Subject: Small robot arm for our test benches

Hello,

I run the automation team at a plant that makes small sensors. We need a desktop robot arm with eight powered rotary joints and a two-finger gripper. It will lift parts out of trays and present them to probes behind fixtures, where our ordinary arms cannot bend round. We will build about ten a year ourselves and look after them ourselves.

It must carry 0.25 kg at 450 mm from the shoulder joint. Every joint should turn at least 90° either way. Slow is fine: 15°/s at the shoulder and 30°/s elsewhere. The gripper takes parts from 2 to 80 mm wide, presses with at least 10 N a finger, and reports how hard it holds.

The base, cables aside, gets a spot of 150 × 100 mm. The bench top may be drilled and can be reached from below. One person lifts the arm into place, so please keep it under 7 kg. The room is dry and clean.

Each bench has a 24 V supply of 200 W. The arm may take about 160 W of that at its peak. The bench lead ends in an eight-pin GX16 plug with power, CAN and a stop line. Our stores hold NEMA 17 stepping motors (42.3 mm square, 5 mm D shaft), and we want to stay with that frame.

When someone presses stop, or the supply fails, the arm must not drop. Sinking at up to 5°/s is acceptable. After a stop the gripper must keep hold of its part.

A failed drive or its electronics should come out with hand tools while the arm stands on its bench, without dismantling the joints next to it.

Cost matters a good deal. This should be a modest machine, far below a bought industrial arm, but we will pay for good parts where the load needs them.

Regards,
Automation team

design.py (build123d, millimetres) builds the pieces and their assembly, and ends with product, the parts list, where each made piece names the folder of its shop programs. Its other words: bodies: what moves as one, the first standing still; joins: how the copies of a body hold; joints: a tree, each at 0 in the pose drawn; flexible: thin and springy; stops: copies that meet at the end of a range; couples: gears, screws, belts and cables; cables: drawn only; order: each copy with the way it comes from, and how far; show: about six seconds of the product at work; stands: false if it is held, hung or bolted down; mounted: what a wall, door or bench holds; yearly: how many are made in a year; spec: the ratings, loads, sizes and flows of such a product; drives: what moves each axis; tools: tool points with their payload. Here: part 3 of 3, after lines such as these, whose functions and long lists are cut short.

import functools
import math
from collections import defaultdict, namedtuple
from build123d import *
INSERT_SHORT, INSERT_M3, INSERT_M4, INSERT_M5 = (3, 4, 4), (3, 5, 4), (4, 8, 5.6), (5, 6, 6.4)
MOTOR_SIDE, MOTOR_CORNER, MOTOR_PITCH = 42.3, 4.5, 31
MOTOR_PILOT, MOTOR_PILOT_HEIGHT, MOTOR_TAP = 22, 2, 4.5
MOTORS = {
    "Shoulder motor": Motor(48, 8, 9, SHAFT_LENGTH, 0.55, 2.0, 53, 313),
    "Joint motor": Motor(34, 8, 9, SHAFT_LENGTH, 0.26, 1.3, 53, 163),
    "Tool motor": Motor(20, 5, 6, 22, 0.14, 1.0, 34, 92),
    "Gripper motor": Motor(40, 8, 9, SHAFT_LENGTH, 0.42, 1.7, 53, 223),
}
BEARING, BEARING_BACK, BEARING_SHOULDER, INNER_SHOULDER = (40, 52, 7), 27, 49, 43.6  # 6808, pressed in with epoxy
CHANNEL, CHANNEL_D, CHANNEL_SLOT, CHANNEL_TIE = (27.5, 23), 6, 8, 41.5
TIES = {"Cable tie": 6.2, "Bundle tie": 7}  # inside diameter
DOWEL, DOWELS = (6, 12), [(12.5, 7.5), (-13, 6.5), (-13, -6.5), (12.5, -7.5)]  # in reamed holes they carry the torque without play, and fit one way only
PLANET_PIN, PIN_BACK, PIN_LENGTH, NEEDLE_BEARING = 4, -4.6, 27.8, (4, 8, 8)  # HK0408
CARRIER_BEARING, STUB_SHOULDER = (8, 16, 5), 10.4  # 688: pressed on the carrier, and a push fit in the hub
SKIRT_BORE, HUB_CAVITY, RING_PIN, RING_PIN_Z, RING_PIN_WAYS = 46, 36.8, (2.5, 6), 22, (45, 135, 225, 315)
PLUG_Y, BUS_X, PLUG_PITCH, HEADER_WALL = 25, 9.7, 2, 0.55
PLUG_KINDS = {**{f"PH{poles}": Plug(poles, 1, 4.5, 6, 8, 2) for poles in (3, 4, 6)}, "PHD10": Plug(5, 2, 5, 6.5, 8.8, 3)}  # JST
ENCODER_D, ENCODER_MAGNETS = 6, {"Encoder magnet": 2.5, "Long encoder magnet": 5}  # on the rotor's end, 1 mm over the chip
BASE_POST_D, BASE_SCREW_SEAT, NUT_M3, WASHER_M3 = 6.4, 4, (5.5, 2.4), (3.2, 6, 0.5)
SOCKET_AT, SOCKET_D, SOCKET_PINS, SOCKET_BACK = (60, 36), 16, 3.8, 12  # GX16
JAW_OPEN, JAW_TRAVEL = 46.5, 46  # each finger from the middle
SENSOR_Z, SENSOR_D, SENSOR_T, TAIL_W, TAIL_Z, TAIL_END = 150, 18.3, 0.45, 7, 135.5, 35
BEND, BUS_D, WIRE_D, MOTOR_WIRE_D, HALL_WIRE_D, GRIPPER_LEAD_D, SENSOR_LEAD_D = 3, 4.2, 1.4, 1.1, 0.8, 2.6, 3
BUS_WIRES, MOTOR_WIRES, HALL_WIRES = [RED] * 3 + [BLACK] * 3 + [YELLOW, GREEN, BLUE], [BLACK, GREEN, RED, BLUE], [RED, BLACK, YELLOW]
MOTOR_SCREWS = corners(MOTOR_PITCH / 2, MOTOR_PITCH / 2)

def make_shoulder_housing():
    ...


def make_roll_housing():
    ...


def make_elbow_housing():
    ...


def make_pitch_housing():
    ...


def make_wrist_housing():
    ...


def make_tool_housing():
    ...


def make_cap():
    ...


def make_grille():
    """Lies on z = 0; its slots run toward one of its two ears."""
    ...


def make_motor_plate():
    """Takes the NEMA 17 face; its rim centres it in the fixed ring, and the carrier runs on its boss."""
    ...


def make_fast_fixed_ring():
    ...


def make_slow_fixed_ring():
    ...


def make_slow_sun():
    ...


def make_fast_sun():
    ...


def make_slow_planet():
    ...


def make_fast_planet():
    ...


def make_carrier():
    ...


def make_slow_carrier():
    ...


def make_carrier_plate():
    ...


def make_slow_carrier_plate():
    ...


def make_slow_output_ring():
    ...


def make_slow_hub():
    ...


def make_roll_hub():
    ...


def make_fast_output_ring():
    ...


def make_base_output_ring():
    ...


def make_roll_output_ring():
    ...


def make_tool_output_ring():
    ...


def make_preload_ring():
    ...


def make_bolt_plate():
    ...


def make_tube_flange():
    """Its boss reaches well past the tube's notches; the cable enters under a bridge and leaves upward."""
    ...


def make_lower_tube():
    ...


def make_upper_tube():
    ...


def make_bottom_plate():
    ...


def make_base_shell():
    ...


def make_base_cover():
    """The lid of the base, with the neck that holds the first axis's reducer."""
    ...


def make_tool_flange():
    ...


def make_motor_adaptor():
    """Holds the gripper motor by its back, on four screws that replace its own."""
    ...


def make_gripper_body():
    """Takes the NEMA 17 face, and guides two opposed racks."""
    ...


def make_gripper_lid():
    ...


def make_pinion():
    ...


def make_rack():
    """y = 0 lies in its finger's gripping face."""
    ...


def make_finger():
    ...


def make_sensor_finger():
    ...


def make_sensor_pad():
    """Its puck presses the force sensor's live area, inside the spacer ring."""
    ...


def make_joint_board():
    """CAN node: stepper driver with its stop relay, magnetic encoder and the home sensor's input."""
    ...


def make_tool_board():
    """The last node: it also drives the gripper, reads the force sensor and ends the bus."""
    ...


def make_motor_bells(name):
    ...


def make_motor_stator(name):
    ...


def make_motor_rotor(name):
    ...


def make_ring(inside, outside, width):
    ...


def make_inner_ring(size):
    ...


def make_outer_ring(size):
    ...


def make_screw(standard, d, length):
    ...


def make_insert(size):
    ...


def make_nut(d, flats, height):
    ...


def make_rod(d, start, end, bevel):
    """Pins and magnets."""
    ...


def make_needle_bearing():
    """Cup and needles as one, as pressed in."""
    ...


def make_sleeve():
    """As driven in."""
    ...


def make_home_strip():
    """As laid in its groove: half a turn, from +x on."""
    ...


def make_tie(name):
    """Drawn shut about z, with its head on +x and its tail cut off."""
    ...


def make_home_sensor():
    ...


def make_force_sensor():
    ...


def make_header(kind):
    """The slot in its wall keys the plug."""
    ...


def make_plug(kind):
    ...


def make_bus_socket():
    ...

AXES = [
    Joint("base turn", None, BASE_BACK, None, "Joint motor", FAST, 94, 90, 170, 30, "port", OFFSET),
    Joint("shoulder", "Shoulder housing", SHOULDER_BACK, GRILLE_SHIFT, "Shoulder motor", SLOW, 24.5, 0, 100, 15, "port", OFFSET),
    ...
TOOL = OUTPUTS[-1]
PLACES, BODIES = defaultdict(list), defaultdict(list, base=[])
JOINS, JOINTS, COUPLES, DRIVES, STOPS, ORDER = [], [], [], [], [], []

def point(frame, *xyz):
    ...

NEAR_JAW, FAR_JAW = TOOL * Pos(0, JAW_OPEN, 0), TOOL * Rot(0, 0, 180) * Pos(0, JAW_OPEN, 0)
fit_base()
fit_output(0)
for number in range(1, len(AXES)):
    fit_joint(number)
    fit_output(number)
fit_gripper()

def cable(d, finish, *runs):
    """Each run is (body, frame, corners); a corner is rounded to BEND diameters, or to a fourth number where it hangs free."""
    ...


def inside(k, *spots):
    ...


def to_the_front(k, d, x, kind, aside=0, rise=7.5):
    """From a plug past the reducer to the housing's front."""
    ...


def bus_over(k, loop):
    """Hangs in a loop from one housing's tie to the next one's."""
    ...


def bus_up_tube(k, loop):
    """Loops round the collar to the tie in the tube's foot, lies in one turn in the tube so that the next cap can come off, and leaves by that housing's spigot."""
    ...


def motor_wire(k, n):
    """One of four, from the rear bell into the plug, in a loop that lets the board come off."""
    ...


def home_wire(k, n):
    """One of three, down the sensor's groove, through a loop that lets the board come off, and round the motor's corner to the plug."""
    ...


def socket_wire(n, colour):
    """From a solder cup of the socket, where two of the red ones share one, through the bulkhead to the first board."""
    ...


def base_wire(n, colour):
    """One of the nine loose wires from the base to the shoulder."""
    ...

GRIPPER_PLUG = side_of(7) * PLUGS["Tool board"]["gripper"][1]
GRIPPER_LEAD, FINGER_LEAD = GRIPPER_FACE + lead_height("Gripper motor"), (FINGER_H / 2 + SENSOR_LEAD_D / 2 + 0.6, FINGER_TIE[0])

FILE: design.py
# Supply: 24 V, 8.3 A from a 200 W unit outside, to the base's socket. The arm draws 3.5 A at rated torque, and 6.7 A (160 W) with all drives at their peak.
# Bus, from board to board on PHD plugs: 24 V and ground on three cores and contacts each (9 A, more than the unit gives), CAN high and low, and the stop line.
# All cores are AWG 24: loose PVC wires of 1.4 mm up to the shoulder, and from there thin-wall ETFE of 1.0 mm in a braided sleeve.
# The bus passes each board unfused; a board takes its own 1.5 A at most through a 3 A fuse, with a suppressor diode against reversed leads and what the motor feeds back.
# The tool board ends the CAN pair, and so does the computer's adaptor.
# Each board makes 3.3 V, 0.1 A for its controller, CAN transceiver, encoder and home sensor.
# Each axis's motor: two bridges of 3.6 A peak on its own board, through a relay's two 2 A contacts, by four wires. No friction brakes, no fans.
# Stop line: 24 V, 70 mA through the stop button outside to the eight relays. When it opens or the supply fails, each relay cuts its motor off the bridges and
# shorts the windings, which lets the outstretched arm sink at 3 degrees a second at most. After a stop the encoders still count, and the gripper holds its part.
# The loop is closed, so the current follows the load: at rated torque a motor warms by 2.8 W at most, which leaves by notch and grille.
# Each axis's encoder: a chip on its board under the rotor's magnet. Each home sensor: an input of that board, by three wires.
# Gripper motor: two more bridges on the tool board, by a four-core cable; it grips at half current, and homes on its open stop.
# Force sensor: that board's analogue input, by a two-core cable.
# Leads that pass a channel are threaded with their contacts crimped on, and the plug's shell is clipped on after.
# Each loop over a joint is long enough for its whole range
CABLES = [
    *[wire(n, colour) for wire in (socket_wire, base_wire) for n, colour in enumerate(BUS_WIRES)],
    bus_over(1, [(40, -68, 29), (14, -68, 76), (6, -54, 85)]),
    bus_up_tube(2, [(2, 28, 76), (-13, 35, 60), (1, 39, 48), (37, 27, 50)]),
    bus_over(3, [(-10, -51, 49), (8, -68, 60), (42, -46, 51)]),
    bus_up_tube(4, [(29, 30, 95), (36, 19, 105), (41, 6, 96)]),
    bus_over(5, [(-5, 37, 12), (74, 49, 80), (61, 18, 133), (31, -31, 126)]),
    bus_over(6, [(-34, 56, 50), (-46, 47, 62), (-53, -31, 63), (-44, -42, 81)]),
    *[motor_wire(k, n) for k in range(len(AXES)) for n in range(len(MOTOR_WIRES))],
    *[home_wire(k, n) for k in range(len(AXES)) for n in range(len(HALL_WIRES))],
    cable(GRIPPER_LEAD_D, "black rubber", inside(7, *to_the_front(7, GRIPPER_LEAD_D, GRIPPER_PLUG - PLUG_PITCH, "PH6", -1.5, 6), (CHANNEL[0], CHANNEL[1] - 1.5, 58, 10)),
          ("gripper", TOOL, [(31, -36, 62, 13), (58, -32, 68, 12), (54, 0, GRIPPER_LEAD, 14), (MOTOR_SIDE / 2 - 2, 0, GRIPPER_LEAD)])),
    cable(SENSOR_LEAD_D, "black rubber", inside(7, *to_the_front(7, SENSOR_LEAD_D, GRIPPER_PLUG + 2 * PLUG_PITCH, "PH6", 1.3, 5), (CHANNEL[0], CHANNEL[1] + 1.3, 66, 12)),
          ("gripper", TOOL, [(70, 4, 74, 14), (45, 40, 130, 40)]),
          ("near jaw", NEAR_JAW, [(44, 6, 166), (*FINGER_LEAD, 166), (*FINGER_LEAD, 128), (20, 52, 130), (0, 52, TAIL_Z), (0, TAIL_END, TAIL_Z)])),
]


def copies(piece, shape):
    return [place * shape for place in PLACES[piece]]


if __name__ == "__main__":
    assembly = Compound(children=[
        *copies("Shoulder housing", make_shoulder_housing()),  # Shoulder housing
        *copies("Roll housing", make_roll_housing()),  # Roll housing
        *copies("Elbow housing", make_elbow_housing()),  # Elbow housing
        *copies("Pitch housing", make_pitch_housing()),  # Pitch housing
        *copies("Wrist housing", make_wrist_housing()),  # Wrist housing
        *copies("Tool housing", make_tool_housing()),  # Tool housing
        *copies("Gripper body", make_gripper_body()),  # Gripper body
        *copies("Gripper lid", make_gripper_lid()),  # Gripper lid
        *copies("Base shell", make_base_shell()),  # Base shell
        *copies("Bottom plate", make_bottom_plate()),  # Bottom plate
        *copies("Base cover", make_base_cover()),  # Base cover
        *copies("Cap", make_cap()),  # Cap
        *copies("Grille", make_grille()),  # Grille
        *copies("Lower tube", make_lower_tube()),  # Lower tube
        *copies("Upper tube", make_upper_tube()),  # Upper tube
        *copies("Motor adaptor", make_motor_adaptor()),  # Motor adaptor
        *copies("Finger", make_finger()),  # Finger
        *copies("Sensor finger", make_sensor_finger()),  # Sensor finger
        *copies("Sensor pad", make_sensor_pad()),  # Sensor pad
        *copies("Motor plate", make_motor_plate()),  # Motor plate
        *copies("Tube flange", make_tube_flange()),  # Tube flange
        *copies("Tool flange", make_tool_flange()),  # Tool flange
        *copies("Slow sun", make_slow_sun()),  # Slow sun
        *copies("Fast sun", make_fast_sun()),  # Fast sun
        *copies("Slow planet", make_slow_planet()),  # Slow planet
        *copies("Fast planet", make_fast_planet()),  # Fast planet
        *copies("Carrier", make_carrier()),  # Carrier
        *copies("Carrier plate", make_carrier_plate()),  # Carrier plate
        *copies("Slow carrier", make_slow_carrier()),  # Slow carrier
        *copies("Slow carrier plate", make_slow_carrier_plate()),  # Slow carrier plate
        *copies("Slow fixed ring", make_slow_fixed_ring()),  # Slow fixed ring
        *copies("Fast fixed ring", make_fast_fixed_ring()),  # Fast fixed ring
        *copies("Slow output ring", make_slow_output_ring()),  # Slow output ring
        *copies("Slow hub", make_slow_hub()),  # Slow hub
        *copies("Roll hub", make_roll_hub()),  # Roll hub
        *copies("Fast output ring", make_fast_output_ring()),  # Fast output ring
        *copies("Base output ring", make_base_output_ring()),  # Base output ring
        *copies("Roll output ring", make_roll_output_ring()),  # Roll output ring
        *copies("Tool output ring", make_tool_output_ring()),  # Tool output ring
        *copies("Preload ring", make_preload_ring()),  # Preload ring
        *copies("Bolt plate", make_bolt_plate()),  # Bolt plate

        *copies("Pinion", make_pinion()),  # Pinion
        *copies("Rack", make_rack()),  # Rack
        *copies("Joint board", make_joint_board()),  # Joint board
        *copies("Tool board", make_tool_board()),  # Tool board
        *copies("Shoulder motor bells", make_motor_bells("Shoulder motor")),  # Shoulder motor bells
        *copies("Shoulder motor stator", make_motor_stator("Shoulder motor")),  # Shoulder motor stator
        *copies("Shoulder motor rotor", make_motor_rotor("Shoulder motor")),  # Shoulder motor rotor
        *copies("Joint motor bells", make_motor_bells("Joint motor")),  # Joint motor bells
        *copies("Joint motor stator", make_motor_stator("Joint motor")),  # Joint motor stator
        *copies("Joint motor rotor", make_motor_rotor("Joint motor")),  # Joint motor rotor
        *copies("Tool motor bells", make_motor_bells("Tool motor")),  # Tool motor bells
        *copies("Tool motor stator", make_motor_stator("Tool motor")),  # Tool motor stator
        *copies("Tool motor rotor", make_motor_rotor("Tool motor")),  # Tool motor rotor
        *copies("Gripper motor bells", make_motor_bells("Gripper motor")),  # Gripper motor bells
        *copies("Gripper motor stator", make_motor_stator("Gripper motor")),  # Gripper motor stator
        *copies("Gripper motor rotor", make_motor_rotor("Gripper motor")),  # Gripper motor rotor
        *copies("Pan screw M3x8", make_screw("ISO7045", 3, 8)),  # Pan screw M3x8
        *copies("Socket screw M3x8", make_screw("ISO4762", 3, 8)),  # Socket screw M3x8
        *copies("Tapping screw 2.2x9.5", make_screw("TAPPING", 2.2, 9.5)),  # Tapping screw 2.2x9.5
        *copies("Socket screw M3x65", make_screw("ISO4762", 3, 65)),  # Socket screw M3x65
        *copies("Socket screw M3x18", make_screw("ISO4762", 3, 18)),  # Socket screw M3x18
        *copies("Pan screw M3x10", make_screw("ISO7045", 3, 10)),  # Pan screw M3x10
        *copies("Button screw M4x25", make_screw("ISO7380", 4, 25)),  # Button screw M4x25
        *copies("Countersunk screw M3x8", make_screw("ISO10642", 3, 8)),  # Countersunk screw M3x8
        *copies("Countersunk screw M3x10", make_screw("ISO10642", 3, 10)),  # Countersunk screw M3x10
        *copies("Socket screw M3x25", make_screw("ISO4762", 3, 25)),  # Socket screw M3x25
        *copies("Tapping screw 2.9x9.5", make_screw("TAPPING", 2.9, 9.5)),  # Tapping screw 2.9x9.5
        *copies("Button screw M4x16", make_screw("ISO7380", 4, 16)),  # Button screw M4x16
        *copies("Tapping screw 2.9x16", make_screw("TAPPING", 2.9, 16)),  # Tapping screw 2.9x16
        *copies("Socket screw M3x40", make_screw("ISO4762", 3, 40)),  # Socket screw M3x40
        *copies("Socket screw M3x16", make_screw("ISO4762", 3, 16)),  # Socket screw M3x16
        *copies("Insert M5x6", make_insert(INSERT_M5)),  # Insert M5x6
        *copies("Insert M3x5", make_insert(INSERT_M3)),  # Insert M3x5
        *copies("Insert M3x4", make_insert(INSERT_SHORT)),  # Insert M3x4
        *copies("Insert M4x8", make_insert(INSERT_M4)),  # Insert M4x8
        *copies("Output bearing outer ring", make_outer_ring(BEARING)),  # Output bearing outer ring
        *copies("Output bearing inner ring", make_inner_ring(BEARING)),  # Output bearing inner ring
        *copies("Carrier bearing outer ring", make_outer_ring(CARRIER_BEARING)),  # Carrier bearing outer ring
        *copies("Carrier bearing inner ring", make_inner_ring(CARRIER_BEARING)),  # Carrier bearing inner ring
        *copies("Planet pin", make_rod(PLANET_PIN, 0, PIN_LENGTH, 0.4)),  # Planet pin
        *copies("Planet bearing", make_needle_bearing()),  # Planet bearing
        *copies("Dowel", make_rod(DOWEL[0], 0, DOWEL[1], 0.6)),  # Dowel
        *copies("Ring pin", make_rod(RING_PIN[0], 0, RING_PIN[1], 0.25)),  # Ring pin
        *copies("Ring sleeve", make_sleeve()),  # Ring sleeve
        *copies("Nut M3", make_nut(3, *NUT_M3)),  # Nut M3
        *copies("Washer M3", make_ring(*WASHER_M3)),  # Washer M3
        *copies("Home strip", make_home_strip()),  # Home strip
        *copies("Encoder magnet", make_rod(ENCODER_D, 0, ENCODER_MAGNETS["Encoder magnet"], 0.15)),  # Encoder magnet
        *copies("Long encoder magnet", make_rod(ENCODER_D, 0, ENCODER_MAGNETS["Long encoder magnet"], 0.15)),  # Long encoder magnet
        *copies("Cable tie", make_tie("Cable tie")),  # Cable tie
        *copies("Bundle tie", make_tie("Bundle tie")),  # Bundle tie
        *copies("Home sensor", make_home_sensor()),  # Home sensor
        *copies("Force sensor", make_force_sensor()),  # Force sensor
        *copies("Header PH3", make_header("PH3")),  # Header PH3
        *copies("Plug PH3", make_plug("PH3")),  # Plug PH3
        *copies("Header PH4", make_header("PH4")),  # Header PH4
        *copies("Plug PH4", make_plug("PH4")),  # Plug PH4
        *copies("Header PH6", make_header("PH6")),  # Header PH6
        *copies("Plug PH6", make_plug("PH6")),  # Plug PH6
        *copies("Header PHD10", make_header("PHD10")),  # Header PHD10
        *copies("Plug PHD10", make_plug("PHD10")),  # Plug PHD10
        *copies("Bus socket", make_bus_socket()),  # Bus socket
        *copies("Bus socket nut", make_nut(SOCKET_D, 18, 2)),  # Bus socket nut
    ])


def made(name, material, finish):
    return {name: {"folder": name.lower().replace(" ", "_"), "material": material, "finish": finish}}


def motor_pieces(name):
    size = MOTORS[name]
    sold = f"NEMA 17 stepper motor 42 x {size.length}, D shaft 5 open at the rear, {size.torque} N m, {size.amps} A"
    depth, rotor = size.front if name == "Gripper motor" else MOTOR_TAP, round(0.2 * size.stator_grams)
    return {name + " bells": {"bought": sold, "material": "die-cast aluminium", "finish": "aluminium", "grams": size.bell_grams,
                              "threads": [{"male": False, "d": 3, "pitch": 0.5, "from": [x, y, 0], "to": [x, y, -depth]} for x, y in MOTOR_SCREWS]},
            name + " stator": {"bought": sold, "material": "laminated steel", "finish": "black paint", "grams": size.stator_grams - rotor},
            name + " rotor": {"bought": sold, "material": "stainless steel 303", "finish": "ground steel", "grams": rotor + 4}}


def insert_piece(size, outside, grams):
    d, length, hole = size
    return {"bought": f"heat-set insert M{d} x {length}, {outside} over the knurl, for a hole of {hole}", "material": "brass", "finish": "brass", "grams": grams,
            "threads": [{"male": False, "d": d, "pitch": {4: 0.7, 5: 0.8}[d], "from": [0, 0, 0], "to": [0, 0, -length]}]}


def arm_at(*angles):
    return {axis.name: angle for axis, angle in zip(AXES, angles)}


BROWN, GREY, DARK, NYLON = "#8f5238 paint", "#8b939c plastic", "#33353a plastic", "#e6e2d6 plastic"
FINISHES = [
    ("PETG", BROWN, ["Shoulder housing", "Roll housing", "Elbow housing", "Pitch housing", "Wrist housing", "Tool housing", "Gripper body", "Gripper lid"]),
    ("PETG", "#5e3a36 paint", ["Base shell"]),
    ("PETG", "#1a35a0 plastic", ["Bottom plate"]),
    ("PETG", GREY, ["Base cover", "Cap", "Grille", "Lower tube", "Upper tube", "Motor adaptor", "Finger", "Sensor finger", "Sensor pad"]),
    ("PETG", DARK, ["Tool flange"]),
    ("PA12", DARK, ["Tube flange"]),
    ("PA12", NYLON, ["Motor plate", "Slow sun", "Fast sun", "Carrier", "Carrier plate", "Fast fixed ring", "Fast output ring", "Base output ring", "Roll output ring", "Tool output ring"]),
    ("acetal (POM)", NYLON, ["Fast planet"]),
    ("alloy steel 42CrMo4", "blackened steel", ["Slow planet"]),
    ("mild steel S235", "blackened steel", ["Preload ring", "Bolt plate"]),
    ("aluminium 7075-T6", "anodised aluminium", ["Slow fixed ring", "Slow output ring"]),
    ("aluminium 7075-T6", "aluminium", ["Slow hub", "Roll hub", "Slow carrier", "Slow carrier plate"]),
    ("PA12", "#55585c plastic", ["Pinion", "Rack"]),
    ("FR4", "green", ["Joint board", "Tool board"]),
]
SCREW_STANDARDS = {"Socket": "ISO4762", "Button": "ISO7380", "Countersunk": "ISO10642", "Pan": "ISO7045", "Tapping": "TAPPING"}
OUTPUT_BEARING = {"bought": "ball bearing 6808-2RS, 40 x 52 x 7", "material": "bearing steel", "finish": "ground steel"}
BUS_SOCKET = {"bought": "GX16-8 panel socket with its nut, 125 V, 5 A a pin", "material": "zinc alloy, nickel plated", "finish": "nickel"}

product = {
    "name": "Eight-axis printed robot arm with gripper",
    "yearly": 10,
    "pieces": {
        **{name: entry for material, finish, names in FINISHES for piece in names for name, entry in made(piece, material, finish).items()},
        **{name: entry for unit in MOTORS for name, entry in motor_pieces(unit).items()},
        # Machine screws are plain and go in with a liquid threadlocker that suits plastics: M3 at 0.3 N m, M4 at 0.6 N m on the bolt plates and 0.3 in the tool flange
        **{name: {"bought": f"{SCREW_STANDARDS[name.split()[0]]} {name.split()[2]}", "finish": "stainless steel"} for name in PLACES if " screw " in name},
        "Insert M3x4": {"bought": "INSERT M3x4"},
        "Insert M3x5": {"bought": "INSERT M3x5"},
        "Insert M4x8": insert_piece(INSERT_M4, 6.3, 1),
        "Insert M5x6": insert_piece(INSERT_M5, 7.1, 0.8),
        "Output bearing outer ring": {**OUTPUT_BEARING, "grams": 19},
        "Output bearing inner ring": {**OUTPUT_BEARING, "grams": 13},
        "Carrier bearing outer ring": {"bought": "BEARING 688"},
        "Carrier bearing inner ring": {"bought": "BEARING 688"},
        "Planet pin": {"bought": "needle roller DIN 5402, 4 x 27.8, hardened and ground", "material": "bearing steel 100Cr6", "finish": "ground steel", "grams": 2.7},
        "Planet bearing": {"bought": "drawn cup needle bearing HK0408, 4 x 8 x 8", "material": "bearing steel 100Cr6", "finish": "bright steel", "grams": 1.6},
        "Dowel": {"bought": "ISO2338 6x12"},
        "Ring pin": {"bought": "ISO2338 2.5x6"},
        "Ring sleeve": {"bought": "slotted spring pin ISO 13337 4.5 x 10, light duty", "material": "spring steel", "finish": "blackened steel", "grams": 0.45, "flexible": True},
        **{name: {"bought": "cable tie 2.5 x 100, nylon, 80 N", "material": "pa66", "finish": "black plastic", "grams": 0.15, "flexible": True} for name in TIES},
        "Nut M3": {"bought": "ISO4032 M3", "finish": "stainless steel"},
        "Washer M3": {"bought": "small washer ISO 7092 M3, 3.2 x 6 x 0.5", "material": "stainless steel 304", "finish": "stainless steel", "grams": 0.08},
        "Home strip": {"bought": "flexible neodymium magnet strip 4 x 1, poles on its faces, 78 long", "material": "rubber-bonded neodymium", "finish": "black rubber", "grams": 1.6, "flexible": True},
        **{name: {"bought": f"disc magnet {ENCODER_D} x {length}, magnetised across its diameter", "material": "neodymium", "finish": "nickel", "grams": 0.21 * length}
           for name, length in ENCODER_MAGNETS.items()},
        "Home sensor": {"bought": "Hall switch DRV5023, TO-92, 3.3 V", "material": "epoxy", "finish": "black plastic", "grams": 0.2},
        "Force sensor": {"bought": "force-sensing resistor FSR 402, 18 mm, 0.2 to 20 N", "material": "PET", "finish": "#3f9a7c plastic", "grams": 0.3, "flexible": True},
        **{f"{half} {kind}": {"bought": f"JST {kind.rstrip('0123456789')} connector, {size.poles * size.rows} poles, upright header with crimp plug, 100 V, {size.amps} A",
                              "material": "PA6", "finish": "#f0ecdc plastic", "grams": 0.06 * size.poles * size.rows} for half in ("Header", "Plug") for kind, size in PLUG_KINDS.items()},
        "Bus socket": {**BUS_SOCKET, "grams": 11.7, "threads": [{"male": True, "d": 16, "pitch": 1, "from": [0, 0, 0], "to": [0, 0, 11.5]}]},
        "Bus socket nut": {**BUS_SOCKET, "grams": 1.4, "threads": [{"male": False, "d": 16, "pitch": 1, "from": [0, 0, 0], "to": [0, 0, 2]}]},
    },
    "bodies": dict(BODIES),
    "joins": JOINS,
    "joints": JOINTS,  # near one end of their ranges, elbow and wrist pitch fold the arm into itself: the controller keeps the links apart
    "couples": COUPLES,
    "stops": STOPS,
    "drives": DRIVES,
    "tools": [{"on": "Gripper body-1", "at": point(TOOL, 0, 0, SENSOR_Z), "payload_kg": 0.25}],
    "cables": CABLES,
    "order": ORDER,
    "show": [
        {"move": arm_at(1, -47, 0, -10, 0, -49, 0, 0), "seconds": 1.2},
        {"move": arm_at(1, -67, 0, 5, 0, -14, 0, 0), "seconds": 0.7},
        {"move": {"grip": -280}, "seconds": 0.6},
        {"move": arm_at(15, -35, 10, -15, -10, -55, 20, 30), "seconds": 0.8},
        {"move": arm_at(52, -59, 26, -10, -29, -40, 12, 90), "seconds": 1},
        {"move": arm_at(50, -77, 25, 3, -30, -14, -3, 90), "seconds": 0.7},
        {"move": {"grip": 0}, "seconds": 0.5},
        {"move": arm_at(0, 0, 0, 0, 0, 0, 0, 0), "seconds": 1.5},
    ],
    "stands": False,
    "mounted": ["Bottom plate-1"],
    "spec": {"grams": 6100, "volts": 24, "watts": 160, "mates": [["Motor plate-2", "NEMA 17"], ["Gripper body-1", "NEMA 17"]],
             "work": [{"drive": "grip", "by": "motor", "out": "near jaw", "travel": JAW_TRAVEL, "newtons": 10, "rated": 500 * MOTORS["Gripper motor"].torque}],
             "loads": [{"joint": "shoulder", "newton_metres": 14}, {"joint": "upper arm roll", "newton_metres": 7.2}, {"joint": "elbow", "newton_metres": 5.8}]},
}
